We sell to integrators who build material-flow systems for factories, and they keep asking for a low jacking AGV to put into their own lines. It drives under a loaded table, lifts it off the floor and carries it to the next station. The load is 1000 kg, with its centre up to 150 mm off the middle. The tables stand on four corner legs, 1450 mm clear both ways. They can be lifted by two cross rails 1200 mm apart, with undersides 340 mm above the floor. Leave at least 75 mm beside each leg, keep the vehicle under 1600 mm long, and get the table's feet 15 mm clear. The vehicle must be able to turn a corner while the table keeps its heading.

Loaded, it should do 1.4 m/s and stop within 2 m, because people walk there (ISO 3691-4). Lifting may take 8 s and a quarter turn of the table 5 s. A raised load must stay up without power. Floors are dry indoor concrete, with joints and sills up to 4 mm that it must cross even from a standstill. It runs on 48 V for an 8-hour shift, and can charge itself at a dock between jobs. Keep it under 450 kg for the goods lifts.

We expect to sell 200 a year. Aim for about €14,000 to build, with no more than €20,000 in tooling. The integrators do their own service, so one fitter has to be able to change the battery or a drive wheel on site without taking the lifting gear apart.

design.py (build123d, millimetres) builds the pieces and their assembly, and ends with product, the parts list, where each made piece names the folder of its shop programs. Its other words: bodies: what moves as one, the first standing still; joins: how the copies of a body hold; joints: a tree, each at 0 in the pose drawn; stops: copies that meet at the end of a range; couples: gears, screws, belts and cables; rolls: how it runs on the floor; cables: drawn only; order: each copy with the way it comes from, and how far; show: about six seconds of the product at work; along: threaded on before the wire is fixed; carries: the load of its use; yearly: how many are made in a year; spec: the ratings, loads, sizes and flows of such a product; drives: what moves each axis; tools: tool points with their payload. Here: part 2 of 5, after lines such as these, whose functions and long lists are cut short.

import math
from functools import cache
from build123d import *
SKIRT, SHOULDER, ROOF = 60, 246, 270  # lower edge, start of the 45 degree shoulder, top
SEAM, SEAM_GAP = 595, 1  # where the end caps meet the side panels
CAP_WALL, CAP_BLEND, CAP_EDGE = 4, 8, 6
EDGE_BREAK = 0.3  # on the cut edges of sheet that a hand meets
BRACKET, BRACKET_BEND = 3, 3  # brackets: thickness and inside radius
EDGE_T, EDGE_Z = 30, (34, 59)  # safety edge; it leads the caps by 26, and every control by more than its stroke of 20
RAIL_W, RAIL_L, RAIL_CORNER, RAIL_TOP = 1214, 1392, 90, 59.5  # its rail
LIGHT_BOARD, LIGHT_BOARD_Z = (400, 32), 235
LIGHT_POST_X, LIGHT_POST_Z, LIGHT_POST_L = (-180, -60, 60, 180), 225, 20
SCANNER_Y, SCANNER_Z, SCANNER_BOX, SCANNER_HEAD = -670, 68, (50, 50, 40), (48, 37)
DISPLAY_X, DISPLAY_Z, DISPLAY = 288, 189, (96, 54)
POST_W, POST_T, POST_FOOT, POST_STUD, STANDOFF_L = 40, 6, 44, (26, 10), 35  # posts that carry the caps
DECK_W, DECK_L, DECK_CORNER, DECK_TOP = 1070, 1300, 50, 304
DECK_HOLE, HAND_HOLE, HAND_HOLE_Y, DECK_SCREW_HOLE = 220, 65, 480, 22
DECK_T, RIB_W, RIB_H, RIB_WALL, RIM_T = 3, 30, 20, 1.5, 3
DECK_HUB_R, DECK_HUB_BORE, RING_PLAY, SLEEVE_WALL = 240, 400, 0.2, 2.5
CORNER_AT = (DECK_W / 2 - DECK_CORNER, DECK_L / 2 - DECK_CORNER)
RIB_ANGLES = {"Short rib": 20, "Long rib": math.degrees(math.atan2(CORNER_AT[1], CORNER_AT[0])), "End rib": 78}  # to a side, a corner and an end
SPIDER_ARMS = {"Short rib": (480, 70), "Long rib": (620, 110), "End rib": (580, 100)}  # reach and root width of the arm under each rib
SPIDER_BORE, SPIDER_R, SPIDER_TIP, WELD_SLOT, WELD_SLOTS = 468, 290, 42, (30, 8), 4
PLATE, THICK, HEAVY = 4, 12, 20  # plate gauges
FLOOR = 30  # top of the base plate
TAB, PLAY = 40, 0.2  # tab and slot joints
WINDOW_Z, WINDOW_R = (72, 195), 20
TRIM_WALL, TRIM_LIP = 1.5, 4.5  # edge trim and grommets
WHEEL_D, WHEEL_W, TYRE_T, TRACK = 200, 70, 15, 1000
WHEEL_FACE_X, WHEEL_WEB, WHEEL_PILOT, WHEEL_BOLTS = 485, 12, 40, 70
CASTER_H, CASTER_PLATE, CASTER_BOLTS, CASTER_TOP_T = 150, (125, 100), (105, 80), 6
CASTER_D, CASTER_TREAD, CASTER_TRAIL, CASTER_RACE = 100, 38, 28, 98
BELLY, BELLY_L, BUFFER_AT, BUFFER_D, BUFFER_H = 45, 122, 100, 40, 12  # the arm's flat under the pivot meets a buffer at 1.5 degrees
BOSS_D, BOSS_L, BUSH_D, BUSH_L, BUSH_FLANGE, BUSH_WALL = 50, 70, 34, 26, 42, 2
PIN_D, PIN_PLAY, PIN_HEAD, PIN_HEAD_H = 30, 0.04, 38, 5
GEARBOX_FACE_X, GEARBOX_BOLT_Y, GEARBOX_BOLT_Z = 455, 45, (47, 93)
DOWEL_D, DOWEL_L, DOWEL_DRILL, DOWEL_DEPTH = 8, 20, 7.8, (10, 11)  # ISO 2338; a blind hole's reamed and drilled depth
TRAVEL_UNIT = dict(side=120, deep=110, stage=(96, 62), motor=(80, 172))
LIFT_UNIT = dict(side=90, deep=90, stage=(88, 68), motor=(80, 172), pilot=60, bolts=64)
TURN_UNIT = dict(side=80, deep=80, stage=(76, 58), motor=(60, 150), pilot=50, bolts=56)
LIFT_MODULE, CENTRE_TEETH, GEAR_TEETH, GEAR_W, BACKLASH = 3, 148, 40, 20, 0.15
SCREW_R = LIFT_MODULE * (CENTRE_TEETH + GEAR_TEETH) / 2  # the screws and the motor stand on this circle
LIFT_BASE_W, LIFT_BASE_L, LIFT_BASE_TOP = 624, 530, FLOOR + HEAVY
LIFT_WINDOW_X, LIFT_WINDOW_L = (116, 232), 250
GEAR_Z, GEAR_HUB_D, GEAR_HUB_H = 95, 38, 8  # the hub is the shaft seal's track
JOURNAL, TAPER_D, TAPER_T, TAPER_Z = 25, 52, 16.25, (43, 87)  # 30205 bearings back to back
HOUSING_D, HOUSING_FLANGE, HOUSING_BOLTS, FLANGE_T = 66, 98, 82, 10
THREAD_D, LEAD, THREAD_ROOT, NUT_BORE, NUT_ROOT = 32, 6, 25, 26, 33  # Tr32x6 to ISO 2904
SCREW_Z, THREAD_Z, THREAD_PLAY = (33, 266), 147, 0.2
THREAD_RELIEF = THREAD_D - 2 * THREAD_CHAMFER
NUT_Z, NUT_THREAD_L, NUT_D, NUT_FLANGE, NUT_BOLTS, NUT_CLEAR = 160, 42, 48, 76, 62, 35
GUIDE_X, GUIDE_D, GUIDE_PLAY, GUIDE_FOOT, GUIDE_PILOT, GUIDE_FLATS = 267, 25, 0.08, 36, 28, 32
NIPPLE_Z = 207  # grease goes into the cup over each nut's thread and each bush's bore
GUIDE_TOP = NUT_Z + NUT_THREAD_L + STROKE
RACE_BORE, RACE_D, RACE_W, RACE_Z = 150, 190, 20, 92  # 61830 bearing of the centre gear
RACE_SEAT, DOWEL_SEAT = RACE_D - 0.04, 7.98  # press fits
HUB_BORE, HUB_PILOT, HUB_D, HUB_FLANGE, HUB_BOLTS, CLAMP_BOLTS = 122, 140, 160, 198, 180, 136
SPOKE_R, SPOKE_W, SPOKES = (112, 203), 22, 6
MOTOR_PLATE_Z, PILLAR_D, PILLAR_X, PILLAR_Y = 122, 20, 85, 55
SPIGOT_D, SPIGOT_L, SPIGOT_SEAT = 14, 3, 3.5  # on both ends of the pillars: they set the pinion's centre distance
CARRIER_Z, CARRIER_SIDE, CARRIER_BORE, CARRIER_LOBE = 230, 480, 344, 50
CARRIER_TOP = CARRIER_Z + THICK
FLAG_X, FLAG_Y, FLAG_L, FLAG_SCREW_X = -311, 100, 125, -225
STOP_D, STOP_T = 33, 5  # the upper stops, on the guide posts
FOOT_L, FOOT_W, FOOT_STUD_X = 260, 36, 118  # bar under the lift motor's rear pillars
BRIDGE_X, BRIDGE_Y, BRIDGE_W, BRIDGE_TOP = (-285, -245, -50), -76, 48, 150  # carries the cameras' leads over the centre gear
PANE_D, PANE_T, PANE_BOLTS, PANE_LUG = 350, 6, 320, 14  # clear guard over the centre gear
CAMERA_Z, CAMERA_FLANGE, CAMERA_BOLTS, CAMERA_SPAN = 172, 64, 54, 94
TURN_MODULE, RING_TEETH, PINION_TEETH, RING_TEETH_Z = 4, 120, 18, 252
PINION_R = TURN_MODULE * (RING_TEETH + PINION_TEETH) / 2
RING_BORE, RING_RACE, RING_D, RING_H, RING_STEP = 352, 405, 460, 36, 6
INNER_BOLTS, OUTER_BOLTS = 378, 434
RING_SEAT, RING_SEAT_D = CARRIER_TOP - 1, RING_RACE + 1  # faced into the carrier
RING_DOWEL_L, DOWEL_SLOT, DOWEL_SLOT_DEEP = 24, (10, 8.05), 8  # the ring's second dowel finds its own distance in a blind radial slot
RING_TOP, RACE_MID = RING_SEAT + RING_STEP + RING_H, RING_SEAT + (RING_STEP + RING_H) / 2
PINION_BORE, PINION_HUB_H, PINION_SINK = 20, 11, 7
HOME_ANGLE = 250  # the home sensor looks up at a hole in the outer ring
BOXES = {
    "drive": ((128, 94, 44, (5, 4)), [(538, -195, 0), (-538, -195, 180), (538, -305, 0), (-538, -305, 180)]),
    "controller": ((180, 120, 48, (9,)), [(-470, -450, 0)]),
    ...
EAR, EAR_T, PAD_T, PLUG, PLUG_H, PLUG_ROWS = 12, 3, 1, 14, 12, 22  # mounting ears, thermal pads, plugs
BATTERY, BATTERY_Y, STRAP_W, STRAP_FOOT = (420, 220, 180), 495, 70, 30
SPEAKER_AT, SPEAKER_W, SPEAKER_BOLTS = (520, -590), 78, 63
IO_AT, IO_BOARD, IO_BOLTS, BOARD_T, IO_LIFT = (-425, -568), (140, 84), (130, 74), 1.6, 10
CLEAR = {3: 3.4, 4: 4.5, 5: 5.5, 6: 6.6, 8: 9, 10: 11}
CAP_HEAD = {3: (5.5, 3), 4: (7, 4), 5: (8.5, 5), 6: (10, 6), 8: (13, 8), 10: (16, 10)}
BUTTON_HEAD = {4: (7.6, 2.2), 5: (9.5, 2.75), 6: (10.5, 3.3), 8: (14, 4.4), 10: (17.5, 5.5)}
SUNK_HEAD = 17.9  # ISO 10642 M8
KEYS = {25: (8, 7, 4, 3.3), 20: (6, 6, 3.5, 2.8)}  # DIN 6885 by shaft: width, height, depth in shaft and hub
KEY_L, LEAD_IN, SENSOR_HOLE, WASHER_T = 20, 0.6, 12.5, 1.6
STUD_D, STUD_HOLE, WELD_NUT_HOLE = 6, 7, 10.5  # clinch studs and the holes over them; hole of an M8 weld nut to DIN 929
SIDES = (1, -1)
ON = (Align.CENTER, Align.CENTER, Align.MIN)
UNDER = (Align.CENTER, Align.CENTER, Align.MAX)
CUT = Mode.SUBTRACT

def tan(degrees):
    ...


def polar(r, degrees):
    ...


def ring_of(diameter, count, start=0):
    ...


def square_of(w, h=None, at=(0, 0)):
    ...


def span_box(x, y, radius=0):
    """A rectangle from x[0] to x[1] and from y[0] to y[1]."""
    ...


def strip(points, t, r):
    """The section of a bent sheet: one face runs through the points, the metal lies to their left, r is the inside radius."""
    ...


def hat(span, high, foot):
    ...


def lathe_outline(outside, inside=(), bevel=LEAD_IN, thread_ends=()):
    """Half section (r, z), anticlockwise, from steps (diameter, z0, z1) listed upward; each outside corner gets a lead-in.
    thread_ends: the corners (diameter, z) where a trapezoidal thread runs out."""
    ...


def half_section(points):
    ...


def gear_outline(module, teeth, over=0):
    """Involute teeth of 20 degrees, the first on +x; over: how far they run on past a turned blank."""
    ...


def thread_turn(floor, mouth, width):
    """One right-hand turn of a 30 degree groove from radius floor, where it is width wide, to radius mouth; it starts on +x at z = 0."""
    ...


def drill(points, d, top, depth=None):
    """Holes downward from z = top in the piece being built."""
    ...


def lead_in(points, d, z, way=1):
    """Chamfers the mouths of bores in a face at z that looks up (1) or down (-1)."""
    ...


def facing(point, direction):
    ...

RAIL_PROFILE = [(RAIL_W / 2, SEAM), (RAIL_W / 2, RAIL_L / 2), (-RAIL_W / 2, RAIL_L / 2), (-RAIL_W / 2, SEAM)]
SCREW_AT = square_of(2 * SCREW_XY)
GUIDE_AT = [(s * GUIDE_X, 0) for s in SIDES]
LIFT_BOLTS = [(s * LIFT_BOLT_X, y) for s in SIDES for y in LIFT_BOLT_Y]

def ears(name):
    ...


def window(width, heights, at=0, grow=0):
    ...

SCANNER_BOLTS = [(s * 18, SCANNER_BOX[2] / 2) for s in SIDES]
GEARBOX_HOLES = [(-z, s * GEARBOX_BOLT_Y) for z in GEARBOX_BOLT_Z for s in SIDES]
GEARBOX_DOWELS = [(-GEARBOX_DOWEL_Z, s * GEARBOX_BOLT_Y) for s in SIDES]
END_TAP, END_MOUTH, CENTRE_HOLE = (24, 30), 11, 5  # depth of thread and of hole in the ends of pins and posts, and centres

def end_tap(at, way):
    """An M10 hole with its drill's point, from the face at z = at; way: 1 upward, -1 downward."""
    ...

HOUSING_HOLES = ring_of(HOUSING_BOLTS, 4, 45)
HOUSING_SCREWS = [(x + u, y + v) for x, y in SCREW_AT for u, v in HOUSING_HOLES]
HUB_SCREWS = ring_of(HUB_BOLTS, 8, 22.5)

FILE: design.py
PILLARS = square_of(2 * PILLAR_X, 2 * PILLAR_Y, (0, SCREW_R))
FRONT_PILLARS = PILLARS[1::2]
BRIDGE_HOLES = [(BRIDGE_X[0] + 15, s * BRIDGE_W / 4) for s in SIDES]
BRIDGE_SCREWS = [(x, BRIDGE_Y + y) for x, y in BRIDGE_HOLES]
GUIDE_THREAD, GUIDE_SINK = 24, 6  # M24x1.5
LIFT_SEATS = [(SCREW_AT, HOUSING_D), ([(0, 0)], HUB_PILOT), (GUIDE_AT, GUIDE_PILOT), (FRONT_PILLARS, SPIGOT_D)]


def make_lift_base():
    with BuildPart() as base:
        with BuildSketch():
            RectangleRounded(LIFT_BASE_W, LIFT_BASE_L, 12)
            for s in SIDES:
                add(span_box([s * x for x in LIFT_WINDOW_X], (-LIFT_WINDOW_L / 2, LIFT_WINDOW_L / 2), WINDOW_R), mode=CUT)
            Circle(HUB_PILOT / 2, mode=CUT)
            with Locations(*SCREW_AT):
                Circle(HOUSING_D / 2, mode=CUT)
        extrude(amount=HEAVY)
        drill(LIFT_BOLTS, STUD_HOLE, HEAVY)
        drill(HOUSING_SCREWS + HUB_SCREWS, 6, HEAVY)
        drill(FRONT_PILLARS, 8, HEAVY)
        drill(FRONT_PILLARS, SPIGOT_D, HEAVY, SPIGOT_SEAT)
        drill(BRIDGE_SCREWS, 5, HEAVY)
        drill(GUIDE_AT, GUIDE_THREAD, HEAVY)
        drill(GUIDE_AT, GUIDE_PILOT, HEAVY, GUIDE_SINK)
        for points, d in LIFT_SEATS:
            lead_in(points, d, HEAVY)
    return base.part


FOOT_TAPS, FOOT_HOLES = ([(s * x, 0) for s in SIDES] for x in (PILLAR_X, FOOT_STUD_X))


def make_motor_foot():
    with BuildPart() as foot:
        with BuildSketch():
            RectangleRounded(FOOT_L, FOOT_W, 12)
        extrude(amount=HEAVY)
        drill(FOOT_TAPS, 8, HEAVY)
        drill(FOOT_TAPS, SPIGOT_D, HEAVY, SPIGOT_SEAT)
        lead_in(FOOT_TAPS, SPIGOT_D, HEAVY)
        drill(FOOT_HOLES, STUD_HOLE, HEAVY)
    return foot.part


BRIDGE_PROFILE = [(x, z) for xs, z in ((BRIDGE_X[:2], 0), (BRIDGE_X[1:], BRIDGE_TOP - BRACKET - LIFT_BASE_TOP)) for x in xs]


def make_cable_bridge():
    with BuildPart() as bridge:
        extrude(strip(BRIDGE_PROFILE, BRACKET, BRACKET_BEND), amount=BRIDGE_W / 2, both=True)
        drill(BRIDGE_HOLES, CLEAR[5], BRACKET)
        drill(square_of(130, BRIDGE_W - 14, (sum(BRIDGE_X[1:]) / 2, 0)), 5, BRIDGE_TOP)  # for cable ties
    return bridge.part


SEAT_Z = (TAPER_Z[0] + TAPER_T, TAPER_Z[1] - TAPER_T)
PILOT_PLAY = 0.05
HOUSING_TOP = GEAR_Z - 1  # the shaft seal lies flush in it; a blind grommet shuts the grease in below
HOUSING_OUTLINE = lathe_outline(
    [(HOUSING_D - PILOT_PLAY, TAPER_Z[0] + 1, LIFT_BASE_TOP), (HOUSING_FLANGE, LIFT_BASE_TOP, LIFT_BASE_TOP + FLANGE_T), (HOUSING_D, LIFT_BASE_TOP + FLANGE_T, HOUSING_TOP)],
    [(TAPER_D, TAPER_Z[0] + 1, SEAT_Z[0]), (TAPER_D - 7, *SEAT_Z), (TAPER_D, SEAT_Z[1], HOUSING_TOP)])


def make_screw_housing():
    with BuildPart() as housing:
        revolve(half_section(HOUSING_OUTLINE), Axis.Z)
        drill(HOUSING_HOLES, CLEAR[6], LIFT_BASE_TOP + FLANGE_T, FLANGE_T)
    return housing.part


GEAR_TOP = GEAR_Z + GEAR_W
KEY_Z = (TAPER_Z[1] + GEAR_TOP) / 2
LOCK_RELIEF = (TAPER_Z[0] - 1, TAPER_Z[0] + 2.5)
SCREW_OUTLINE = lathe_outline([(JOURNAL, SCREW_Z[0], LOCK_RELIEF[0]), (JOURNAL - 2.4, *LOCK_RELIEF), (JOURNAL, LOCK_RELIEF[1], GEAR_TOP),  # M25x1.5 for a KMK 5 nut, then the seat
                               (THREAD_D, GEAR_TOP, THREAD_Z - 2 * LEAD), (THREAD_RELIEF, THREAD_Z - 2 * LEAD, THREAD_Z), (THREAD_D, THREAD_Z, SCREW_Z[1])],
                              bevel=1, thread_ends=[(THREAD_D, THREAD_Z), (THREAD_D, SCREW_Z[1])])
THREAD_PITCH_D = THREAD_D - LEAD / 2
SCREW_GROOVE = LEAD / 2 - (THREAD_PITCH_D - THREAD_ROOT) * tan(15)  # width at the groove's floor
NUT_GROOVE = LEAD / 2 + THREAD_PLAY - (NUT_ROOT - THREAD_PITCH_D) * tan(15)


def keyway(shaft, z):
    """The key's outline, on a plane at the keyway's floor that looks along +x."""
    width, high, sunk, proud = KEYS[shaft]
    with BuildSketch(Plane.YZ.offset(shaft / 2 - sunk)) as slot:
        with Locations((0, z)):
            SlotOverall(KEY_L, width, rotation=90)
    return slot.sketch


def make_lift_screw():
    turn = thread_turn(THREAD_ROOT / 2, THREAD_D / 2 + 0.3, SCREW_GROOVE)
    with BuildPart() as screw:
        revolve(half_section(SCREW_OUTLINE), Axis.Z)
        extrude(keyway(JOURNAL, KEY_Z), amount=8, mode=CUT)
        with Locations((0, 0, SCREW_Z[1])):
            Cone(0, CENTRE_HOLE / 2, CENTRE_HOLE / 2 / tan(30), align=UNDER, mode=CUT)
        for z in range(THREAD_Z - LEAD, SCREW_Z[1] + LEAD // 2, LEAD):
            add(Pos(0, 0, z) * turn, mode=CUT)
    return screw.part


NUT_HOLES = ring_of(NUT_BOLTS, 4)


def sleeve_outline(bore, thread_ends=()):
    """The lift nuts and guide bushes hang under the carrier by the same flange."""
    return lathe_outline([(NUT_D, NUT_Z, CARRIER_Z - FLANGE_T), (NUT_FLANGE, CARRIER_Z - FLANGE_T, CARRIER_Z), (NUT_D - PILOT_PLAY, CARRIER_Z, CARRIER_TOP - 2)],
                         [(bore, NUT_Z, NUT_Z + NUT_THREAD_L), (NUT_CLEAR, NUT_Z + NUT_THREAD_L, CARRIER_TOP - 2)], thread_ends=thread_ends)


NUT_OUTLINE = sleeve_outline(NUT_BORE, [(NUT_BORE, NUT_Z), (NUT_BORE, NUT_Z + NUT_THREAD_L)])
NIPPLE = facing((NUT_D / 2, 0, NIPPLE_Z), (1, 0, 0))


def make_lift_nut():
    turn = thread_turn(NUT_ROOT / 2, NUT_BORE / 2 - 0.3, NUT_GROOVE)
    with BuildPart() as nut:
        revolve(half_section(NUT_OUTLINE), Axis.Z)
        for z in range(THREAD_Z + LEAD // 2, NUT_Z + NUT_THREAD_L + LEAD // 2, LEAD):
            add(Pos(0, 0, z) * turn, mode=CUT)
        drill(NUT_HOLES, 6, CARRIER_Z)
        with Locations(NIPPLE):
            Cylinder(6 / 2, NUT_D / 2, align=UNDER, mode=CUT)
    return nut.part


BUSH_HOLES = ring_of(NUT_BOLTS, 4, 45)


def make_guide_bush():
    with BuildPart() as bush:
        revolve(half_section(sleeve_outline(GUIDE_D)), Axis.Z)
        drill(BUSH_HOLES, 6, CARRIER_Z)
        with Locations(NIPPLE):
            Cylinder(6 / 2, NUT_D / 2, align=UNDER, mode=CUT)
    return bush.part


GUIDE_FLAT_Z = (LIFT_BASE_TOP + 10, LIFT_BASE_TOP + 30)
GUIDE_RELIEF = (LIFT_BASE_TOP - GUIDE_SINK - 2.5, LIFT_BASE_TOP - GUIDE_SINK + 1)
GUIDE_OUTLINE = lathe_outline([(GUIDE_THREAD, FLOOR + 1, GUIDE_RELIEF[0]), (GUIDE_THREAD - 2.4, *GUIDE_RELIEF), (GUIDE_PILOT - PILOT_PLAY, GUIDE_RELIEF[1], LIFT_BASE_TOP),
                               (GUIDE_FOOT, LIFT_BASE_TOP, NUT_Z), (GUIDE_D - 1, NUT_Z, NUT_Z + 2.5), (GUIDE_D - GUIDE_PLAY, NUT_Z + 2.5, GUIDE_TOP)], bevel=1)


def make_guide_post():
    with BuildPart() as post:
        revolve(half_section(GUIDE_OUTLINE), Axis.Z)
        revolve(end_tap(GUIDE_TOP, -1), Axis.Z, mode=CUT)
        with Locations(*[(0, s * (GUIDE_FLATS / 2 + 5), sum(GUIDE_FLAT_Z) / 2) for s in SIDES]):  # spanner flats
            Box(GUIDE_FOOT, 10, GUIDE_FLAT_Z[1] - GUIDE_FLAT_Z[0], mode=CUT)
    return post.part


def make_stop_washer():
    with BuildPart() as washer:
        Cylinder(STOP_D / 2, STOP_T, align=ON)
        drill([(0, 0)], CLEAR[10], STOP_T)
    return washer.part


def hub_keyway(shaft):
    return span_box((0, shaft / 2 + KEYS[shaft][3]), (-KEYS[shaft][0] / 2, KEYS[shaft][0] / 2))


GEAR_BLANK = lathe_outline([(GEAR_HUB_D, GEAR_Z - GEAR_HUB_H, GEAR_Z), (LIFT_MODULE * (GEAR_TEETH + 2), GEAR_Z, GEAR_TOP)], [(JOURNAL, GEAR_Z - GEAR_HUB_H, GEAR_TOP)])
GEAR_HOLES = (ring_of(72, 6, 30), 24)  # lightening holes


def make_screw_gear():
    with BuildPart() as gear:
        revolve(half_section(GEAR_BLANK), Axis.Z)
        extrude(gear_outline(LIFT_MODULE, GEAR_TEETH, 0.2), amount=ROOF, dir=(0, 0, 1), mode=Mode.INTERSECT)
        drill(*GEAR_HOLES, GEAR_TOP)
        extrude(hub_keyway(JOURNAL), amount=GEAR_TOP, mode=CUT)
    return gear.part


RACE_TOP = RACE_Z + RACE_W
RACE_LIP = RACE_D - 10
SPOKE_HOLES = ring_of(sum(SPOKE_R), SPOKES)  # they bolt the blank to its fixtures


def spoke_windows():
    with BuildSketch() as windows:
        Circle(SPOKE_R[1])
        Circle(SPOKE_R[0], mode=CUT)
        with PolarLocations(sum(SPOKE_R) / 2, SPOKES):
            Rectangle(SPOKE_R[1], SPOKE_W, mode=CUT)
        fillet(windows.vertices(), 12)
    return windows.sketch


def make_centre_gear():
    with BuildPart() as gear:
        extrude(Pos(0, 0, GEAR_Z) * gear_outline(LIFT_MODULE, CENTRE_TEETH), amount=GEAR_W, dir=(0, 0, 1))
        extrude(spoke_windows(), amount=GEAR_TOP, mode=CUT)
        drill(SPOKE_HOLES, CLEAR[6], GEAR_TOP)
        drill([(0, 0)], RACE_LIP, GEAR_TOP)
        drill([(0, 0)], RACE_SEAT, RACE_TOP)
        lead_in([(0, 0)], RACE_SEAT, GEAR_Z, -1)
    return gear.part


HUB_OUTLINE = lathe_outline([(HUB_PILOT - PILOT_PLAY, LIFT_BASE_TOP - 5, LIFT_BASE_TOP), (HUB_FLANGE, LIFT_BASE_TOP, LIFT_BASE_TOP + FLANGE_T),
                             (HUB_D, LIFT_BASE_TOP + FLANGE_T, RACE_Z), (RACE_BORE, RACE_Z, RACE_TOP)], [(HUB_BORE, LIFT_BASE_TOP - 5, RACE_TOP)])
CLAMP_HOLES, CLAMP_TAP = ring_of(CLAMP_BOLTS, 4), (14, 18)


def make_centre_hub():
    with BuildPart() as hub:
        revolve(half_section(HUB_OUTLINE), Axis.Z)
        drill(HUB_SCREWS, CLEAR[6], LIFT_BASE_TOP + FLANGE_T)
        drill(CLAMP_HOLES, 5, RACE_TOP, CLAMP_TAP[0])
        drill(CLAMP_HOLES, 4.2, RACE_TOP, CLAMP_TAP[1])
    return hub.part


def make_clamp_ring():
    with BuildPart() as ring:
        with BuildSketch():
            Circle(HUB_D / 2)
            Circle(HUB_BORE / 2 - 2, mode=CUT)
        extrude(amount=PLATE)
        drill(CLAMP_HOLES, CLEAR[5], PLATE)
    return ring.part


CLAMP_TOP = RACE_TOP + PLATE
CAMERA_PROFILE = hat(CAMERA_SPAN, CAMERA_Z - CLAMP_TOP, (HUB_D - CAMERA_SPAN) / 2)


def make_camera_bracket():
    with BuildPart() as bracket:
        extrude(strip(CAMERA_PROFILE, BRACKET, BRACKET_BEND), amount=CAMERA_FLANGE / 2 + 2, both=True)
        drill(CLAMP_HOLES[::2], CLEAR[5], BRACKET)
        drill(square_of(CAMERA_BOLTS), CLEAR[4], CAMERA_Z)
    return bracket.part


PLATE_CORNERS = square_of(2 * PILLAR_X, 2 * PILLAR_Y)


def make_motor_plate():
    with BuildPart() as plate:
        with BuildSketch():
            RectangleRounded(2 * PILLAR_X + 28, 2 * PILLAR_Y + 28, 14)
            Circle(LIFT_UNIT["pilot"] / 2, mode=CUT)
        extrude(amount=THICK)
        drill(PLATE_CORNERS, CLEAR[8], THICK)
        drill(PLATE_CORNERS, SPIGOT_D, SPIGOT_SEAT)
        lead_in(PLATE_CORNERS, SPIGOT_D, 0, -1)
        drill(square_of(LIFT_UNIT["bolts"]), CLEAR[6], THICK)
        lead_in([(0, 0)], LIFT_UNIT["pilot"], THICK)
    return plate.part


PILLAR_L = MOTOR_PLATE_Z - LIFT_BASE_TOP
PILLAR_OUTLINE = lathe_outline([(SPIGOT_D - PILOT_PLAY, -SPIGOT_L, 0), (PILLAR_D, 0, PILLAR_L), (SPIGOT_D - PILOT_PLAY, PILLAR_L, PILLAR_L + SPIGOT_L)],
                               [(CLEAR[8], -SPIGOT_L, PILLAR_L + SPIGOT_L)], 0.3)


def make_pillar():
    with BuildPart() as pillar:
        revolve(half_section(PILLAR_OUTLINE), Axis.Z)
    return pillar.part


NUT_SCREWS = [(x + u, y + v) for x, y in SCREW_AT for u, v in NUT_HOLES] + [(x + u, y + v) for x, y in GUIDE_AT for u, v in BUSH_HOLES]
RING_SCREWS, RING_DOWELS = ring_of(INNER_BOLTS, 8, 22.5), ring_of(INNER_BOLTS, 2)
TURN_SCREWS = square_of(TURN_UNIT["bolts"], at=(0, -PINION_R))
FLAG_SCREWS = [(FLAG_SCREW_X, FLAG_Y + s * 10) for s in SIDES]
CARRIER_SEATS = [(SCREW_AT + GUIDE_AT, NUT_D), ([(0, -PINION_R)], TURN_UNIT["pilot"])]
HOME_AT = polar(OUTER_BOLTS / 2, HOME_ANGLE)
PANE_SCREWS = ring_of(PANE_BOLTS, 4, 45)


def make_carrier():
    with BuildPart() as carrier:
        with BuildSketch() as plan:
            Rectangle(CARRIER_SIDE + 4, CARRIER_SIDE + 4)
            Rectangle(2 * GUIDE_X + NUT_FLANGE, NUT_FLANGE + 4)
            add(span_box((-CARRIER_LOBE, CARRIER_LOBE), (-PINION_R - CARRIER_LOBE + 4, 0)))
            fillet(plan.vertices(), 24)
            Circle(CARRIER_BORE / 2, mode=CUT)
            with PolarLocations(CARRIER_BORE / 2 - PANE_LUG / 2, 4, 45):
                Circle(PANE_LUG)
        extrude(amount=THICK)
        drill([(0, 0)], RING_SEAT_D, THICK, CARRIER_TOP - RING_SEAT)
        for points, d in CARRIER_SEATS:
            drill(points, d, THICK)
            lead_in(points, d, 0, -1)
        drill(NUT_SCREWS + TURN_SCREWS, CLEAR[6], THICK)
        drill(RING_SCREWS, 8, THICK)
        drill(RING_DOWELS[:1], DOWEL_SEAT, THICK)
        with BuildSketch(Plane.XY.offset(RING_SEAT - CARRIER_Z)):
            with Locations(RING_DOWELS[1]):
                SlotOverall(*DOWEL_SLOT)
        extrude(amount=-DOWEL_SLOT_DEEP, mode=CUT)
        chamfer(carrier.edges(Select.LAST).group_by(Axis.Z)[-1], LEAD_IN)
        drill(FLAG_SCREWS + PANE_SCREWS, 5, THICK)
        drill([HOME_AT], SENSOR_HOLE, THICK)
    return carrier.part


def make_gear_guard():
    """Shuts the deck's middle hole against hands; the upper camera looks through it."""
    with BuildPart() as pane:
        Cylinder(PANE_D / 2, PANE_T, align=ON)
        drill(PANE_SCREWS, CLEAR[6], PANE_T)
    return pane.part


FLAG_PROFILE = [(0, -FLAG_L), (0, 0), (FLAG_X - FLAG_SCREW_X - 10, 0)]


def make_lift_flag():
    with BuildPart() as flag:
        extrude(strip(FLAG_PROFILE, BRACKET, BRACKET_BEND), amount=POST_W / 2, both=True)
        drill([(FLAG_X - x, FLAG_Y - y) for x, y in FLAG_SCREWS], CLEAR[5], 0, BRACKET)
    return flag.part


# ---------------------------------------------------------------- deck
PINION_Z, PINION_TOP = RING_TEETH_Z - PINION_HUB_H, RING_TEETH_Z + GEAR_W
PINION_SEAT, PINION_SINK_D, PINION_HUB_D = PINION_TOP - PINION_SINK, 28, 36
PINION_BLANK = lathe_outline([(PINION_HUB_D, PINION_Z, RING_TEETH_Z), (TURN_MODULE * (PINION_TEETH + 2), RING_TEETH_Z, PINION_TOP)],
                             [(PINION_BORE, PINION_Z, PINION_SEAT), (PINION_SINK_D, PINION_SEAT, PINION_TOP)])


def make_turn_pinion():
    with BuildPart() as pinion:
        revolve(half_section(PINION_BLANK), Axis.Z)
        extrude(gear_outline(TURN_MODULE, PINION_TEETH, 0.2), amount=DECK_TOP, dir=(0, 0, 1), mode=Mode.INTERSECT)
        extrude(hub_keyway(PINION_BORE), amount=PINION_TOP, mode=CUT)
    return pinion.part


DECK_UNDER = DECK_TOP - DECK_T
DECK_SCREWS = ring_of(OUTER_BOLTS, 8)


def make_deck_skin():
    with BuildPart() as skin:
        with BuildSketch():
            RectangleRounded(DECK_W, DECK_L, DECK_CORNER)
        extrude(amount=DECK_T)
        drill([(0, 0)], DECK_HOLE, DECK_T)  # the upper camera looks through here
        drill([(0, HAND_HOLE_Y)], HAND_HOLE, DECK_T)
        drill(DECK_SCREWS, DECK_SCREW_HOLE, DECK_T)
        chamfer(skin.edges().group_by(Axis.Z)[-1], EDGE_BREAK)
    return skin.part


def quarters(angle):
    return [half + s * angle for half in (0, 180) for s in SIDES]


RIB_WAYS = sorted(way % 360 for angle in RIB_ANGLES.values() for way in quarters(angle))
HUB_CORNERS = [polar(DECK_HUB_R / math.cos(math.radians(b - a) / 2), (a + b) / 2) for a, b in zip(RIB_WAYS, RIB_WAYS[1:] + [RIB_WAYS[0] + 360])]  # a flat for each rib
RIB_UNDER = DECK_UNDER - RIB_H
HUB_RECESS = RING_TOP - RIB_UNDER


def make_deck_hub():
    """As deep as the ribs. Its recess, cut after welding, is the flat seat and the pilot for the slewing ring."""
    with BuildPart() as hub:
        with BuildSketch():
            Polygon(*HUB_CORNERS, align=None)
            Circle(DECK_HUB_BORE / 2, mode=CUT)
        extrude(amount=RIB_H)
        drill([(0, 0)], RING_D + RING_PLAY, HUB_RECESS)
        lead_in([(0, 0)], RING_D + RING_PLAY, 0, -1)
        with Locations(*[(x, y, RIB_H) for x, y in DECK_SCREWS]):
            CounterSinkHole(CLEAR[8] / 2, SUNK_HEAD / 2, counter_sink_angle=90)
    return hub.part


def make_deck_spider():
    """The deck's lower flange: welded to the hub round its bore and to the ribs through its slots, it carries their roots' load round the ring."""
    arms = [(way, *SPIDER_ARMS[name]) for name, angle in RIB_ANGLES.items() for way in quarters(angle)]
    with BuildPart() as spider:
        with BuildSketch() as plan:
            Circle(SPIDER_R)
            for way, reach, root in arms:
                with Locations(Rot(0, 0, way)):
                    Polygon((DECK_HUB_R, -root / 2), (reach, -SPIDER_TIP / 2), (reach, SPIDER_TIP / 2), (DECK_HUB_R, root / 2), align=None)
            fillet(plan.vertices(), 12)
            Circle(SPIDER_BORE / 2, mode=CUT)
            for way, reach, root in arms:
                pitch = (reach - WELD_SLOT[0] - SPIDER_R) / (WELD_SLOTS - 1)
                with Locations(*[Rot(0, 0, way) * Pos(SPIDER_R + k * pitch, 0) for k in range(WELD_SLOTS)]):
                    SlotOverall(*WELD_SLOT, mode=CUT)
        extrude(amount=PLATE)
    return spider.part


def make_deck_sleeve():
    """Lines the small hole, so that no finger gets under the deck."""
    with BuildPart() as sleeve:
        Cylinder(HAND_HOLE / 2 + SLEEVE_WALL, RIB_H, align=ON)
        drill([(0, 0)], HAND_HOLE, RIB_H)
    return sleeve.part


# Each rib runs from the hub to the rim: its length on its middle line, and the mitre of its outer end
RIBS = {
    "Short rib": ((DECK_W / 2 - RIM_T) / math.cos(math.radians(RIB_ANGLES["Short rib"])) - DECK_HUB_R, RIB_ANGLES["Short rib"]),
    "Long rib": (math.hypot(*CORNER_AT) + math.sqrt((DECK_CORNER - RIM_T) ** 2 - (RIB_W / 2) ** 2) - DECK_HUB_R, 0),
    "End rib": ((DECK_L / 2 - RIM_T) / math.sin(math.radians(RIB_ANGLES["End rib"])) - DECK_HUB_R, RIB_ANGLES["End rib"] - 90),
}


def deck_rib(length, mitre):
    with BuildPart() as rib:
        with BuildSketch(Plane.YZ):
            RectangleRounded(RIB_W, RIB_H, 2 * RIB_WALL)
            RectangleRounded(RIB_W - 2 * RIB_WALL, RIB_H - 2 * RIB_WALL, RIB_WALL, mode=CUT)
        extrude(amount=length + RIB_W)
        split(bisect_by=Plane((length, 0, 0), z_dir=(1, -tan(mitre), 0)), keep=Keep.BOTTOM)
    return rib.part


def make_short_rib():
    return deck_rib(*RIBS["Short rib"])


def make_long_rib():
    return deck_rib(*RIBS["Long rib"])


def make_end_rib():
    return deck_rib(*RIBS["End rib"])


RIM_PROFILE = [(DECK_W / 2, PLAY), (DECK_W / 2, DECK_L / 2), (-DECK_W / 2, DECK_L / 2), (-DECK_W / 2, PLAY)]


def make_deck_rim():
    with BuildPart() as rim:
        extrude(strip(RIM_PROFILE, RIM_T, DECK_CORNER - RIM_T), amount=RIB_H, dir=(0, 1, 0))
    return rim.part


# ---------------------------------------------------------------- circuit boards
LIGHT_BOARD_HOLES = [(x, LIGHT_POST_Z - LIGHT_BOARD_Z) for x in LIGHT_POST_X]


def bare_board(size, holes):
    with BuildPart() as board:
        Box(*size, BOARD_T, align=ON)
        drill(holes, 3.2, BOARD_T)
    return board.part


def make_light_board():
    return bare_board(LIGHT_BOARD, LIGHT_BOARD_HOLES)


def make_io_board():
    return bare_board(IO_BOARD, square_of(*IO_BOLTS))


def make_thermal_pad():
    with BuildPart() as pad:
        Box(BOXES["drive"][0][0] + 2 * EAR, BOXES["drive"][0][1], PAD_T, align=ON)
        drill(ears("drive"), CLEAR[4], PAD_T)
    return pad.part


# ---------------------------------------------------------------- bought: standard parts
def shank(d, length):
    tip = min(0.12 * d, 0.6)
    return [(0, -length), (d / 2 - tip, -length), (d / 2, tip - length)]


def socket_screw(outline, top, key, depth):
    with BuildPart() as screw:
        revolve(half_section(outline), Axis.Z)
        with BuildSketch(Plane.XY.offset(top)):
            RegularPolygon(key / 2, 6, major_radius=False)
        extrude(amount=-depth, mode=CUT)
    return screw.part


@cache
def make_screw(name):
    """ISO 4762, 7380 or 10642, by its name; the face that bears on the work, or the top of a sunk head, is at z = 0."""
    standard, size = name.split(" M")
    d, length = map(int, size.split("x"))
    if standard == "ISO4762":
        head, high = CAP_HEAD[d]
        return socket_screw(shank(d, length) + [(d / 2, 0), (head / 2, 0), (head / 2, 0.9 * high), (0.45 * head, high), (0, high)], high, {3: 2.5, 4: 3, 5: 4, 6: 5, 8: 6, 10: 8}[d], 0.55 * high)
    if standard == "ISO7380":
        head, high = BUTTON_HEAD[d]
        dome = [(head / 2, 0.15 * high), (0.45 * head, 0.4 * high), (0.36 * head, 0.75 * high), (0.22 * head, high)]
        return socket_screw(shank(d, length) + [(d / 2, 0), (head / 2, 0), *dome, (0, high)], high, {4: 2.5, 5: 3, 6: 4, 8: 5, 10: 6}[d], 0.6 * high)
    return socket_screw(shank(d, length) + [(d / 2, (d - SUNK_HEAD) / 2), (SUNK_HEAD / 2, 0), (0, 0)], 0, 5, 3.5)

def turned(outside, inside=(), bevel=0.3):
    with BuildPart() as piece:
        revolve(half_section(lathe_outline(outside, inside, bevel)), Axis.Z)
    return piece.part


def make_washer(bore, d, t):
    return turned([(d, 0, t)], [(bore, 0, t)], 0.1)


def make_hex_nut(d, flats, high):
    with BuildPart() as nut:
        with BuildSketch():
            RegularPolygon(flats / 2, 6, major_radius=False)
            Circle(d / 2, mode=CUT)
        extrude(amount=high)
    return nut.part


def make_stud(length):
    """Self-clinching; its head lies flush in the plate's underside, at z = 0."""
    return turned([(STUD_D, 0, length)], bevel=0.1)


def make_weld_nut():
    """M8 to DIN 929, with its pilot in the plate's hole."""
    with BuildPart() as nut:
        add(make_hex_nut(8, 14, 6.5))
        add(turned([(WELD_NUT_HOLE - 0.1, -0.9, 0.5)], [(8, -0.9, 0.5)], 0.1))
    return nut.part


LOCK_NUT_H = 9


def make_lock_nut():
    """KMK 5, with a locking insert."""
    with BuildPart() as nut:
        revolve(half_section([(12.5, 0), (19, 0), (19, LOCK_NUT_H - 2), (16, LOCK_NUT_H), (12.5, LOCK_NUT_H)]), Axis.Z)
        with PolarLocations(19, 4):
            Box(4, 5, 2 * LOCK_NUT_H, mode=CUT)
    return nut.part


def make_taper_cup():
    with BuildPart() as cup:
        revolve(half_section([(20.5, 0), (TAPER_D / 2 - 1, 0), (TAPER_D / 2, 1), (TAPER_D / 2, 13), (23.7, 13)]), Axis.Z)
    return cup.part


def make_taper_cone():
    with BuildPart() as cone:
        revolve(half_section([(JOURNAL / 2, 1.25), (16, 1.25), (16, 2.2), (20.95, 2.2), (23.45, 12.4), (18.5, 13.4), (18.5, TAPER_T), (JOURNAL / 2 + 1, TAPER_T), (JOURNAL / 2, TAPER_T - 1)]), Axis.Z)
    return cone.part


def make_race_inner():
    return turned([(RACE_BORE + 12, 0, 3), (RACE_BORE + 25.8, 3, RACE_W - 3), (RACE_BORE + 12, RACE_W - 3, RACE_W)], [(RACE_BORE, 0, RACE_W)], 1)


def make_race_outer():
    return turned([(RACE_D, 0, RACE_W)], [(RACE_BORE + 26, 0, RACE_W)], 1)


def make_pivot_bush():
    return turned([(BUSH_D, BUSH_WALL - BUSH_L, 0), (BUSH_FLANGE, 0, BUSH_WALL)], [(PIN_D, BUSH_WALL - BUSH_L, BUSH_WALL)])


def make_grommet(hole, bore):
    """For a 4 mm plate; blind if its bore is 0."""
    flange, ends = hole + 2 * TRIM_LIP, (-TRIM_WALL, PLATE + TRIM_WALL)
    return turned([(flange, ends[0], 0), (hole, 0, PLATE), (flange, PLATE, ends[1])], [(bore, *ends)] if bore else (), 0.05)


def make_trim(width, heights):
    """A U-section pushed on round a window's edge."""
    with BuildPart() as trim:
        extrude(Pos(0, 0, -TRIM_WALL) * window(width, heights, grow=TRIM_LIP), amount=PLATE + 2 * TRIM_WALL)
        extrude(window(width, heights, grow=TRIM_LIP + 1) - window(width, heights), amount=PLATE, mode=CUT)
        extrude(window(width, heights, grow=-TRIM_WALL), amount=2 * PLATE, both=True, mode=CUT)
    return trim.part


def make_buffer():
    return turned([(8, -10, 0), (BUFFER_D, 0, BUFFER_H)], bevel=0.1)


def make_dowel(length):
    return turned([(DOWEL_D, 0, length)], bevel=0.8)


# ---------------------------------------------------------------- bought: gearmotors; the mounting face is at z = 0, the output points up, the motor lies along +x
def motor_axis(unit):
    return Plane((0, 0, -unit["deep"] / 2), x_dir=(0, 1, 0), z_dir=(1, 0, 0))


def motor_start(unit):
    return unit["side"] / 2 + unit["stage"][1]


def motor_plugs(unit):
    """Mouths of the power and the encoder plug; they look along +x."""
    frame, length = unit["motor"]
    return [(motor_start(unit) + length - back, y, -(unit["deep"] + frame) / 2 - 7) for back, y in ((50, -frame / 5), (8, frame / 5))]


def make_gearbox(unit):
    side, deep, (stage_d, stage_l), frame = unit["side"], unit["deep"], unit["stage"], unit["motor"][0]
    with BuildPart() as case:
        Box(side, side, deep, align=UNDER)
        chamfer(case.edges().filter_by(Axis.Z), 5)
        with BuildSketch(motor_axis(unit).offset(side / 2)):
            Circle(stage_d / 2)
        extrude(amount=stage_l - 16)
        with BuildSketch(motor_axis(unit).offset(motor_start(unit))):
            RectangleRounded(frame, frame, 6)
        extrude(amount=-16)
        if "pilot" in unit:
            revolve(half_section(lathe_outline([(unit["pilot"] - PILOT_PLAY, -2, 4)])), Axis.Z)
            drill(square_of(unit["bolts"]), 6, 0, 14)
        else:
            with Locations(*[facing((y, s * side / 2, z), (0, s, 0)) for z, y in GEARBOX_HOLES for s in SIDES]):
                Cylinder(8 / 2, 16, align=UNDER, mode=CUT)
            with Locations(*[facing((y, s * side / 2, z), (0, s, 0)) for z, y in GEARBOX_DOWELS for s in SIDES]):
                Cylinder(DOWEL_D / 2, DOWEL_DEPTH[0], align=UNDER, mode=CUT)
        drill([(0, 0)], 0.5 * side + 0.1, 5, deep - 7)  # room of the output shaft and its bearings
        with BuildSketch(motor_axis(unit)):
            Circle(10.05)
        extrude(amount=motor_start(unit), mode=CUT)
    return case.part


def make_servo(unit):
    frame, length = unit["motor"]
    start = motor_axis(unit).offset(motor_start(unit))
    with BuildPart() as motor:
        for z0, z1, corner in ((0, 12, 4), (12, length - 72, frame / 6), (length - 72, length - 30, frame / 8), (length - 30, length, frame / 4)):  # flange, stator, brake, encoder
            with BuildSketch(start.offset(z0)) as section:
                Rectangle(frame, frame)
                chamfer(section.vertices(), corner)
            extrude(amount=z1 - z0)
        with Locations(*motor_plugs(unit)):
            Box(24, 18, 14, align=(Align.MAX, Align.CENTER, Align.CENTER))
        with BuildSketch(start):
            Circle(10.05)
        extrude(amount=length - 10, mode=CUT)
        with BuildSketch(start.offset(16)):
            Circle(frame / 4 + 0.5)
        extrude(amount=length - 92, mode=CUT)
    return motor.part


def make_rotor(unit):
    """Along its own z, from the gearbox's middle."""
    frame, length = unit["motor"]
    start = motor_start(unit)
    return turned([(20, unit["side"] / 4 + 0.2, start + 17), (frame / 2, start + 17, start + length - 77), (20, start + length - 77, start + length - 11)])


WHEEL_FLANGE = WHEEL_FACE_X - GEARBOX_FACE_X


def make_travel_output():
    with BuildPart() as output:
        add(turned([(TRAVEL_UNIT["side"] / 2, 13 - TRAVEL_UNIT["deep"], 1), (90, 1, WHEEL_FLANGE), (WHEEL_PILOT - PILOT_PLAY, WHEEL_FLANGE, WHEEL_FLANGE + WHEEL_WEB)], bevel=0.6))
        drill(ring_of(WHEEL_BOLTS, 6, 30), 8, WHEEL_FLANGE, 18)
    return output.part


def keyed_output(unit, shaft, shoulder, end, tap):
    with BuildPart() as output:
        add(turned([(unit["side"] / 2, 13 - unit["deep"], 3), (shaft + 8, 3, shoulder), (shaft, shoulder, end)]))
        extrude(keyway(shaft, (shoulder + end) / 2), amount=8, mode=CUT)
        drill([(0, 0)], tap, end, 22)
    return output.part


LIFT_FACE = MOTOR_PLATE_Z + THICK
LIFT_SHAFT = (LIFT_FACE - GEAR_TOP, LIFT_FACE - TAPER_Z[1] - 0.5)
TURN_SHAFT = (PINION_Z - CARRIER_Z, PINION_SEAT - CARRIER_Z - 0.5)


def make_lift_output():
    return keyed_output(LIFT_UNIT, JOURNAL, *LIFT_SHAFT, 10)


def make_turn_output():
    return keyed_output(TURN_UNIT, PINION_BORE, *TURN_SHAFT, 8)


# ---------------------------------------------------------------- bought: wheels, casters, slewing ring
TREAD_Z = (TRACK / 2 - WHEEL_W / 2 - WHEEL_FACE_X, TRACK / 2 + WHEEL_W / 2 - WHEEL_FACE_X)


def make_wheel_core():
    rim = WHEEL_D - 2 * TYRE_T
    with BuildPart() as core:
        add(turned([(rim, *TREAD_Z)], [(rim - 12, TREAD_Z[0], 0), (WHEEL_PILOT, 0, WHEEL_WEB), (rim - 12, WHEEL_WEB, TREAD_Z[1])], 1))
        drill(ring_of(WHEEL_BOLTS, 6, 30), CLEAR[8], WHEEL_WEB)
    return core.part


def make_wheel_tyre():
    with BuildPart() as tyre:
        with BuildSketch(Plane.XZ) as section:
            add(span_box((WHEEL_D / 2 - TYRE_T, WHEEL_D / 2), TREAD_Z))
            fillet(section.vertices().group_by(Axis.X)[-1], 5)
        revolve(axis=Axis.Z)
    return tyre.part


def make_caster_top():
    """A caster stands on the floor under its swivel axis, and trails toward +y."""
    with BuildPart() as top:
        with BuildSketch(Plane.XY.offset(CASTER_H)):
            RectangleRounded(*CASTER_PLATE, 10)
        extrude(amount=-CASTER_TOP_T)
        with Locations((0, 0, CASTER_H - CASTER_TOP_T)):
            Cylinder(CASTER_RACE / 2, 10, align=UNDER)
            Cylinder(12, 20, align=UNDER)  # kingpin
        drill(square_of(*CASTER_BOLTS), CLEAR[8], CASTER_H)
    return top.part


def make_caster_fork():
    head, leg = CASTER_H - CASTER_TOP_T - 10.1, CASTER_TREAD + 3
    with BuildPart() as fork:
        with Locations((0, 0, head)):
            Cylinder(CASTER_RACE / 2, 14, align=UNDER)
        with BuildSketch(Plane.YZ.offset(-leg - 5)) as side:
            Polygon((-17, head - 8), (CASTER_TRAIL - 17, CASTER_D / 2 - 14), (CASTER_TRAIL + 17, CASTER_D / 2 - 14), (CASTER_TRAIL + 14, CASTER_D - 8), (17, head - 8), align=None)
            fillet(side.vertices().group_by(Axis.Y)[0], 10)
        extrude(amount=5)
        mirror(about=Plane.YZ)
        with Locations((0, CASTER_TRAIL, CASTER_D / 2)):
            Cylinder(7.5, 2 * leg + 18, rotation=(0, 90, 0))  # axle
        drill([(0, 0)], 24.1, head, 10)
    return fork.part


def make_caster_wheels():
    with BuildPart() as wheels:
        with BuildSketch(Plane.XZ) as section:
            for s in SIDES:
                add(span_box((7.55, CASTER_D / 2), (2 * s, (CASTER_TREAD + 2) * s)))
            fillet(section.vertices().group_by(Axis.X)[-1], 6)
            add(span_box((7.55, 14), (-CASTER_TREAD - 2.8, CASTER_TREAD + 2.8)))
        revolve(axis=Axis.Z)
    return wheels.part


def make_ring_inner():
    r = RING_RACE / 2 - 0.1
    with BuildPart() as ring:
        revolve(half_section([(RING_BORE / 2, RING_SEAT), (r, RING_SEAT), (r, RACE_MID - 6), (r + 6, RACE_MID), (r, RACE_MID + 6), (r, RING_SEAT + RING_H), (RING_BORE / 2, RING_SEAT + RING_H)]), Axis.Z)
        drill(RING_SCREWS, CLEAR[8], RING_TOP)
        drill(RING_SCREWS, 14.5, RING_SEAT + RING_H, 8)
        drill(RING_DOWELS, 8, RING_TOP)
    return ring.part


def make_ring_outer():
    r, low = RING_RACE / 2 + 0.1, RING_SEAT + RING_STEP
    with BuildPart() as ring:
        extrude(Pos(0, 0, RING_TEETH_Z) * gear_outline(TURN_MODULE, RING_TEETH), amount=GEAR_W, dir=(0, 0, 1))
        with Locations((0, 0, low)):
            Cylinder(RING_D / 2, RING_H, align=ON)
        revolve(half_section([(0, low), (r, low), (r, RACE_MID - 6), (r + 6, RACE_MID), (r, RACE_MID + 6), (r, RING_TOP), (0, RING_TOP)]), Axis.Z, mode=CUT)
        drill(DECK_SCREWS, 8, RING_TOP, 22)
        drill([HOME_AT], 20, low + 8, 8)  # zero mark
    return ring.part


# ---------------------------------------------------------------- bought: electrics
def sockets(name):
    length, width, high, rows = BOXES[name][0]
    return [((k - (count - 1) / 2) * min(length / count, 40), row * PLUG_ROWS - width / 4, high + PLUG_H) for row, count in enumerate(rows) for k in range(count)]


def make_box(name):
    """A cased unit on two ears, with its keyed plugs on top."""
    length, width, high, rows = BOXES[name][0]
    with BuildPart() as unit:
        with BuildSketch():
            RectangleRounded(length, width, width / 2 - 4 if name == "contactor" else 3)
        extrude(amount=high)
        with BuildSketch():
            RectangleRounded(length + 2 * EAR, width, 4)
        extrude(amount=EAR_T)
        drill(ears(name), CLEAR[4], EAR_T)
        with Locations(*sockets(name)):
            Box(PLUG, PLUG + 2, PLUG_H + 4, align=UNDER)
        if name in ("drive", "controller", "converter"):  # cooling ribs
            with Locations((0, width / 4, high)):
                with GridLocations(0, 8, 1, int(width / 20)):
                    Box(length - 10, 4, 10, mode=CUT)
    return unit.part


BATTERY_PLUGS = [(x, y, BATTERY[2] + PLUG_H) for x, y in ((170, -70), (170, 70), (-170, 70), (-110, 70), (-170, -70), (110, -70))]  # load plus and minus, charge plus and minus, data, enable


def make_battery():
    with BuildPart() as battery:
        Box(*BATTERY, align=ON)
        fillet(battery.edges().filter_by(Axis.Z), 8)
        with Locations((0, 0, BATTERY[2])):
            Box(BATTERY[0], STRAP_W + 1, BRACKET, align=UNDER, mode=CUT)  # seat of the strap
        chamfer([e for e in battery.edges().filter_by(Axis.Y) if abs(e.center().Z - BATTERY[2] + BRACKET) < 0.1], 2)
        with Locations(*BATTERY_PLUGS):
            Box(34, 26, PLUG_H, align=UNDER)
    return battery.part


def make_speaker():
    """Face down."""
    with BuildPart() as speaker:
        with BuildSketch():
            RectangleRounded(SPEAKER_W, SPEAKER_W, 8)
        extrude(amount=6)
        revolve(half_section([(0, 0), (35, 0), (35, 6), (25, 22), (25, 36), (0, 36)]), Axis.Z)
        Cone(32, 10, 16, align=ON, mode=CUT)
        drill(square_of(SPEAKER_BOLTS), CLEAR[4], 6)
    return speaker.part


def make_scanner():
    with BuildPart() as scanner:
        Box(*SCANNER_BOX, align=ON)
        fillet(scanner.edges().filter_by(Axis.Z), 3)
        revolve(half_section([(0, 1), (SCANNER_HEAD[0] / 2, 1), (SCANNER_HEAD[0] / 2, SCANNER_BOX[2] + 8), (SCANNER_HEAD[0] / 2 - 4, SCANNER_BOX[2] + SCANNER_HEAD[1]), (0, SCANNER_BOX[2] + SCANNER_HEAD[1])]), Axis.Z)
        with Locations(*[facing((x, SCANNER_BOX[1] / 2, z), (0, 1, 0)) for x, z in SCANNER_BOLTS]):
            Cylinder(4 / 2, 9, align=UNDER, mode=CUT)
    return scanner.part


CAMERA_BODY, CAMERA_T, CAMERA_PLUG = (42, 42, 34), 4, (0, -33, 19)


def make_camera():
    with BuildPart() as camera:
        with BuildSketch():
            RectangleRounded(CAMERA_FLANGE, CAMERA_FLANGE, 5)
        extrude(amount=CAMERA_T)
        Box(*CAMERA_BODY, align=ON)
        add(turned([(38, CAMERA_BODY[2] - 2, CAMERA_BODY[2] + 8), (22, CAMERA_BODY[2] + 8, CAMERA_BODY[2] + 14)], bevel=1))  # ring light and lens
        with Locations(facing(CAMERA_PLUG, (0, -1, 0))):
            Cylinder(PLUG / 2, PLUG, align=UNDER)
        drill(square_of(CAMERA_BOLTS), CLEAR[4], CAMERA_T)
    return camera.part


SENSOR_L = 45


def make_sensor():
    """M12 barrel; it senses at z = 0 and its lead leaves at the other end."""
    return turned([(12, -SENSOR_L, 0)])


def make_safety_edge():
    outline = [(x + math.copysign(EDGE_T, x), z if z == SEAM else z + EDGE_T) for x, z in RAIL_PROFILE]
    with BuildPart() as edge:
        extrude(strip(outline, EDGE_T, RAIL_CORNER), amount=EDGE_Z[1] - EDGE_Z[0], dir=(0, 1, 0))
        outer = [e for e in edge.edges() if e.bounding_box().size.Y < 0.1 and e.length > EDGE_T + 0.5 and e.distance_to((0, e.center().Y, 0)) > 0]
        fillet([e for e in outer if max(abs(v.X) for v in e.vertices()) > RAIL_W / 2 + 1 or max(v.Z for v in e.vertices()) > RAIL_L / 2 + 1], 6)
    return edge.part


DISPLAY_DEEP = 22


def make_display_case():
    with BuildPart() as case:
        with BuildSketch():
            RectangleRounded(DISPLAY[0] + 26, DISPLAY[1] + 22, 4)
        extrude(amount=-DISPLAY_DEEP)
        Box(PLUG, PLUG + 2, DISPLAY_DEEP + PLUG_H, align=UNDER)
    return case.part


def make_display_screen():
    with BuildPart() as screen:
        with BuildSketch():
            RectangleRounded(*DISPLAY, 5)
        extrude(amount=CAP_WALL - 0.5)
    return screen.part


def make_antenna():
    with BuildPart() as antenna:
        with BuildSketch():
            RectangleRounded(60, 20, 4)
        extrude(amount=8)
    return antenna.part


LUG_L = 34


def make_lug():
    with BuildPart() as lug:
        with BuildSketch():
            Circle(8)
            add(span_box((-5, 5), (0, LUG_L - 14)))
            Circle(4.2, mode=CUT)
        extrude(amount=1.5)
        with BuildSketch(Plane.XZ.offset(-LUG_L)):
            with Locations((0, 5)):
                Circle(5)
        extrude(amount=18)
    return lug.part


# ---------------------------------------------------------------- bought: catalogue units
EMERGENCY_STOP_D = 22  # threaded body in the hole
EMERGENCY_STOP_COLLAR = 29.5  # collar diameter
EMERGENCY_STOP_COLLAR_H = 11  # collar height
EMERGENCY_STOP_HEAD = 40  # mushroom head diameter
EMERGENCY_STOP_HEAD_H = 19  # head height
EMERGENCY_STOP_RISE = 39  # head's top above the panel, without a key
EMERGENCY_STOP_TRAVEL = 5  # travel to the latch
EMERGENCY_STOP_KEY_D = 0  # lock barrel in the head, 0 for twist release
EMERGENCY_STOP_PANEL = 2  # panel thickness that it is drawn for
EMERGENCY_STOP_MAX_PANEL = 5  # thickest panel
EMERGENCY_STOP_NUT = 29  # fixing ring diameter
EMERGENCY_STOP_NUT_H = 6  # fixing ring height
EMERGENCY_STOP_DEEP = 47  # depth behind the panel's front, without solder tabs
EMERGENCY_STOP_BLOCK_W = 10  # width of one contact block
EMERGENCY_STOP_BLOCK_L = 38  # length of the contact blocks
EMERGENCY_STOP_BLOCKS = 2  # contact blocks side by side
EMERGENCY_STOP_SCREW = 5.5  # head of a terminal screw, turned from behind (0: solder tabs)
EMERGENCY_STOP_TERM_W = 0  # solder tab's width (0: screw terminals)
EMERGENCY_STOP_TERM_T = 0  # solder tab's thickness
EMERGENCY_STOP_TERM_L = 0  # solder tab's length


def make_emergency_stop_body():
    with BuildPart() as body:
        Cylinder(EMERGENCY_STOP_COLLAR / 2, EMERGENCY_STOP_COLLAR_H, align=(Align.CENTER, Align.CENTER, Align.MIN))
        fillet(body.edges().group_by(Axis.Z)[-1], 1.2)
        Cylinder(EMERGENCY_STOP_D / 2, EMERGENCY_STOP_MAX_PANEL + EMERGENCY_STOP_NUT_H + 2, rotation=(180, 0, 0), align=(Align.CENTER, Align.CENTER, Align.MIN))
        with Locations((0, 0, EMERGENCY_STOP_COLLAR_H)):
            Cylinder(0.41 * EMERGENCY_STOP_D + 0.15, 2 * EMERGENCY_STOP_TRAVEL + 2, mode=Mode.SUBTRACT)  # the head's stem slides here
    return body.part


def make_emergency_stop_head():
    with BuildPart() as head:
        with Locations((0, 0, EMERGENCY_STOP_RISE - EMERGENCY_STOP_HEAD_H / 2)):
            Cylinder(EMERGENCY_STOP_HEAD / 2, EMERGENCY_STOP_HEAD_H)
        fillet(head.edges().group_by(Axis.Z)[-1], 0.5 * EMERGENCY_STOP_HEAD_H)
        fillet(head.edges().group_by(Axis.Z)[0], 1.5)
        with Locations((0, 0, EMERGENCY_STOP_COLLAR_H - 0.8)):
            Cylinder(0.41 * EMERGENCY_STOP_D, EMERGENCY_STOP_RISE - EMERGENCY_STOP_COLLAR_H - 2, align=(Align.CENTER, Align.CENTER, Align.MIN))
        if EMERGENCY_STOP_KEY_D:
            with Locations((0, 0, EMERGENCY_STOP_RISE - 1)):
                Cylinder(EMERGENCY_STOP_KEY_D / 2, 5, align=(Align.CENTER, Align.CENTER, Align.MIN))
            with Locations((0, 0, EMERGENCY_STOP_RISE + 4)):
                Box(2, 0.55 * EMERGENCY_STOP_KEY_D, 6, mode=Mode.SUBTRACT)  # keyway
        else:
            with BuildSketch(Plane.XY.offset(EMERGENCY_STOP_RISE)):  # arrows that show the way to turn
                for a in (0, 120, 240):
                    SlotArc(CenterArc((0, 0), 0.19 * EMERGENCY_STOP_HEAD, a, 60), 0.035 * EMERGENCY_STOP_HEAD)
                    with Locations(Location((0.19 * EMERGENCY_STOP_HEAD * math.cos(math.radians(a)), 0.19 * EMERGENCY_STOP_HEAD * math.sin(math.radians(a)), 0), (0, 0, a + 30))):
                        RegularPolygon(0.07 * EMERGENCY_STOP_HEAD, 3)
            extrude(amount=-0.7, mode=Mode.SUBTRACT)
    return head.part


def make_emergency_stop_nut():
    with BuildPart() as nut:
        with Locations((0, 0, -EMERGENCY_STOP_PANEL - EMERGENCY_STOP_NUT_H / 2)):
            Cylinder(EMERGENCY_STOP_NUT / 2, EMERGENCY_STOP_NUT_H)
            with PolarLocations(EMERGENCY_STOP_NUT / 2, 12):
                Cylinder(0.05 * EMERGENCY_STOP_NUT, EMERGENCY_STOP_NUT_H, mode=Mode.SUBTRACT)
            Cylinder(EMERGENCY_STOP_D / 2, EMERGENCY_STOP_NUT_H, mode=Mode.SUBTRACT)
    return nut.part


def make_emergency_stop_contacts():
    top = -EMERGENCY_STOP_MAX_PANEL - EMERGENCY_STOP_NUT_H - 2
    with BuildPart() as contacts:
        with Locations((0, 0, top - 3)):
            Box(EMERGENCY_STOP_COLLAR, EMERGENCY_STOP_COLLAR, 6)  # coupling on the body's end
        fillet(contacts.edges().filter_by(Axis.Z), 2)
        with Locations((0, 0, (top - 6 - EMERGENCY_STOP_DEEP) / 2)):
            with GridLocations(EMERGENCY_STOP_BLOCK_W, 0, EMERGENCY_STOP_BLOCKS, 1):
                Box(EMERGENCY_STOP_BLOCK_W - 0.3, EMERGENCY_STOP_BLOCK_L, EMERGENCY_STOP_DEEP + top - 6)
        if EMERGENCY_STOP_SCREW:
            with GridLocations(EMERGENCY_STOP_BLOCK_W, EMERGENCY_STOP_BLOCK_L, EMERGENCY_STOP_BLOCKS, 2):
                with Locations((0, 0, 8 - EMERGENCY_STOP_DEEP)):
                    Box(4.5, 12, 4.5, mode=Mode.SUBTRACT)  # the wire goes in at the block's end
            with GridLocations(EMERGENCY_STOP_BLOCK_W, EMERGENCY_STOP_BLOCK_L - 10, EMERGENCY_STOP_BLOCKS, 2):
                with Locations((0, 0, -EMERGENCY_STOP_DEEP)):
                    Cylinder(EMERGENCY_STOP_SCREW / 2 + 0.5, 6, mode=Mode.SUBTRACT)
                with Locations((0, 0, 2.2 - EMERGENCY_STOP_DEEP)):
                    Cylinder(EMERGENCY_STOP_SCREW / 2, 2.4)  # terminal screw, sunk
                with Locations((0, 0, 1 - EMERGENCY_STOP_DEEP)):
                    Box(EMERGENCY_STOP_SCREW, 1, 1.6, mode=Mode.SUBTRACT)
        else:
            with Locations((0, 0, -EMERGENCY_STOP_DEEP - EMERGENCY_STOP_TERM_L / 2)):
                with GridLocations(EMERGENCY_STOP_BLOCK_W, EMERGENCY_STOP_BLOCK_L - 1.6 * EMERGENCY_STOP_TERM_W, EMERGENCY_STOP_BLOCKS, 2):
                    Box(EMERGENCY_STOP_TERM_W, EMERGENCY_STOP_TERM_T, EMERGENCY_STOP_TERM_L)
    return contacts.part


INDUSTRIAL_PUSH_BUTTON_BEZEL = 29.5  # bezel diameter
INDUSTRIAL_PUSH_BUTTON_BEZEL_H = 11  # bezel height
INDUSTRIAL_PUSH_BUTTON_THREAD = 22  # barrel thread, major diameter
INDUSTRIAL_PUSH_BUTTON_BUTTON = 22.5  # button diameter
INDUSTRIAL_PUSH_BUTTON_RAISE = 0  # button's top above the bezel
INDUSTRIAL_PUSH_BUTTON_TRAVEL = 4  # button travel
INDUSTRIAL_PUSH_BUTTON_PANEL = 2  # panel thickness for which the nut is drawn
INDUSTRIAL_PUSH_BUTTON_BLOCKS = [-10, 0]  # x of each contact block's middle
INDUSTRIAL_PUSH_BUTTON_BLOCK_L = 40  # contact block length, along y
INDUSTRIAL_PUSH_BUTTON_DEPTH = 52  # depth behind the panel's front


def make_industrial_push_button_barrel():
    with BuildPart() as barrel:
        with Locations((0, 0, INDUSTRIAL_PUSH_BUTTON_BEZEL_H / 2)):
            Cylinder(INDUSTRIAL_PUSH_BUTTON_BEZEL / 2, INDUSTRIAL_PUSH_BUTTON_BEZEL_H)
        chamfer(barrel.edges().sort_by(Axis.Z)[-1], 2.2)
        with Locations((0, 0, -9)):
            Cylinder(INDUSTRIAL_PUSH_BUTTON_THREAD / 2, 18)
        with Locations((0, 0, 1)):
            Cylinder(INDUSTRIAL_PUSH_BUTTON_BUTTON / 2 + 0.15, 20, align=(Align.CENTER, Align.CENTER, Align.MIN), mode=Mode.SUBTRACT)
        with Locations((0, INDUSTRIAL_PUSH_BUTTON_THREAD / 2, -0.8)):
            Box(3, 2.4, 1.6)  # key for the notch in the panel
    return barrel.part


def make_industrial_push_button_button():
    with BuildPart() as button:
        with Locations((0, 0, 1.2 + INDUSTRIAL_PUSH_BUTTON_TRAVEL)):
            Cylinder(INDUSTRIAL_PUSH_BUTTON_BUTTON / 2, INDUSTRIAL_PUSH_BUTTON_BEZEL_H + INDUSTRIAL_PUSH_BUTTON_RAISE - 1.2 - INDUSTRIAL_PUSH_BUTTON_TRAVEL, align=(Align.CENTER, Align.CENTER, Align.MIN))
        fillet(button.edges().sort_by(Axis.Z)[-1], 0.8)
    return button.part
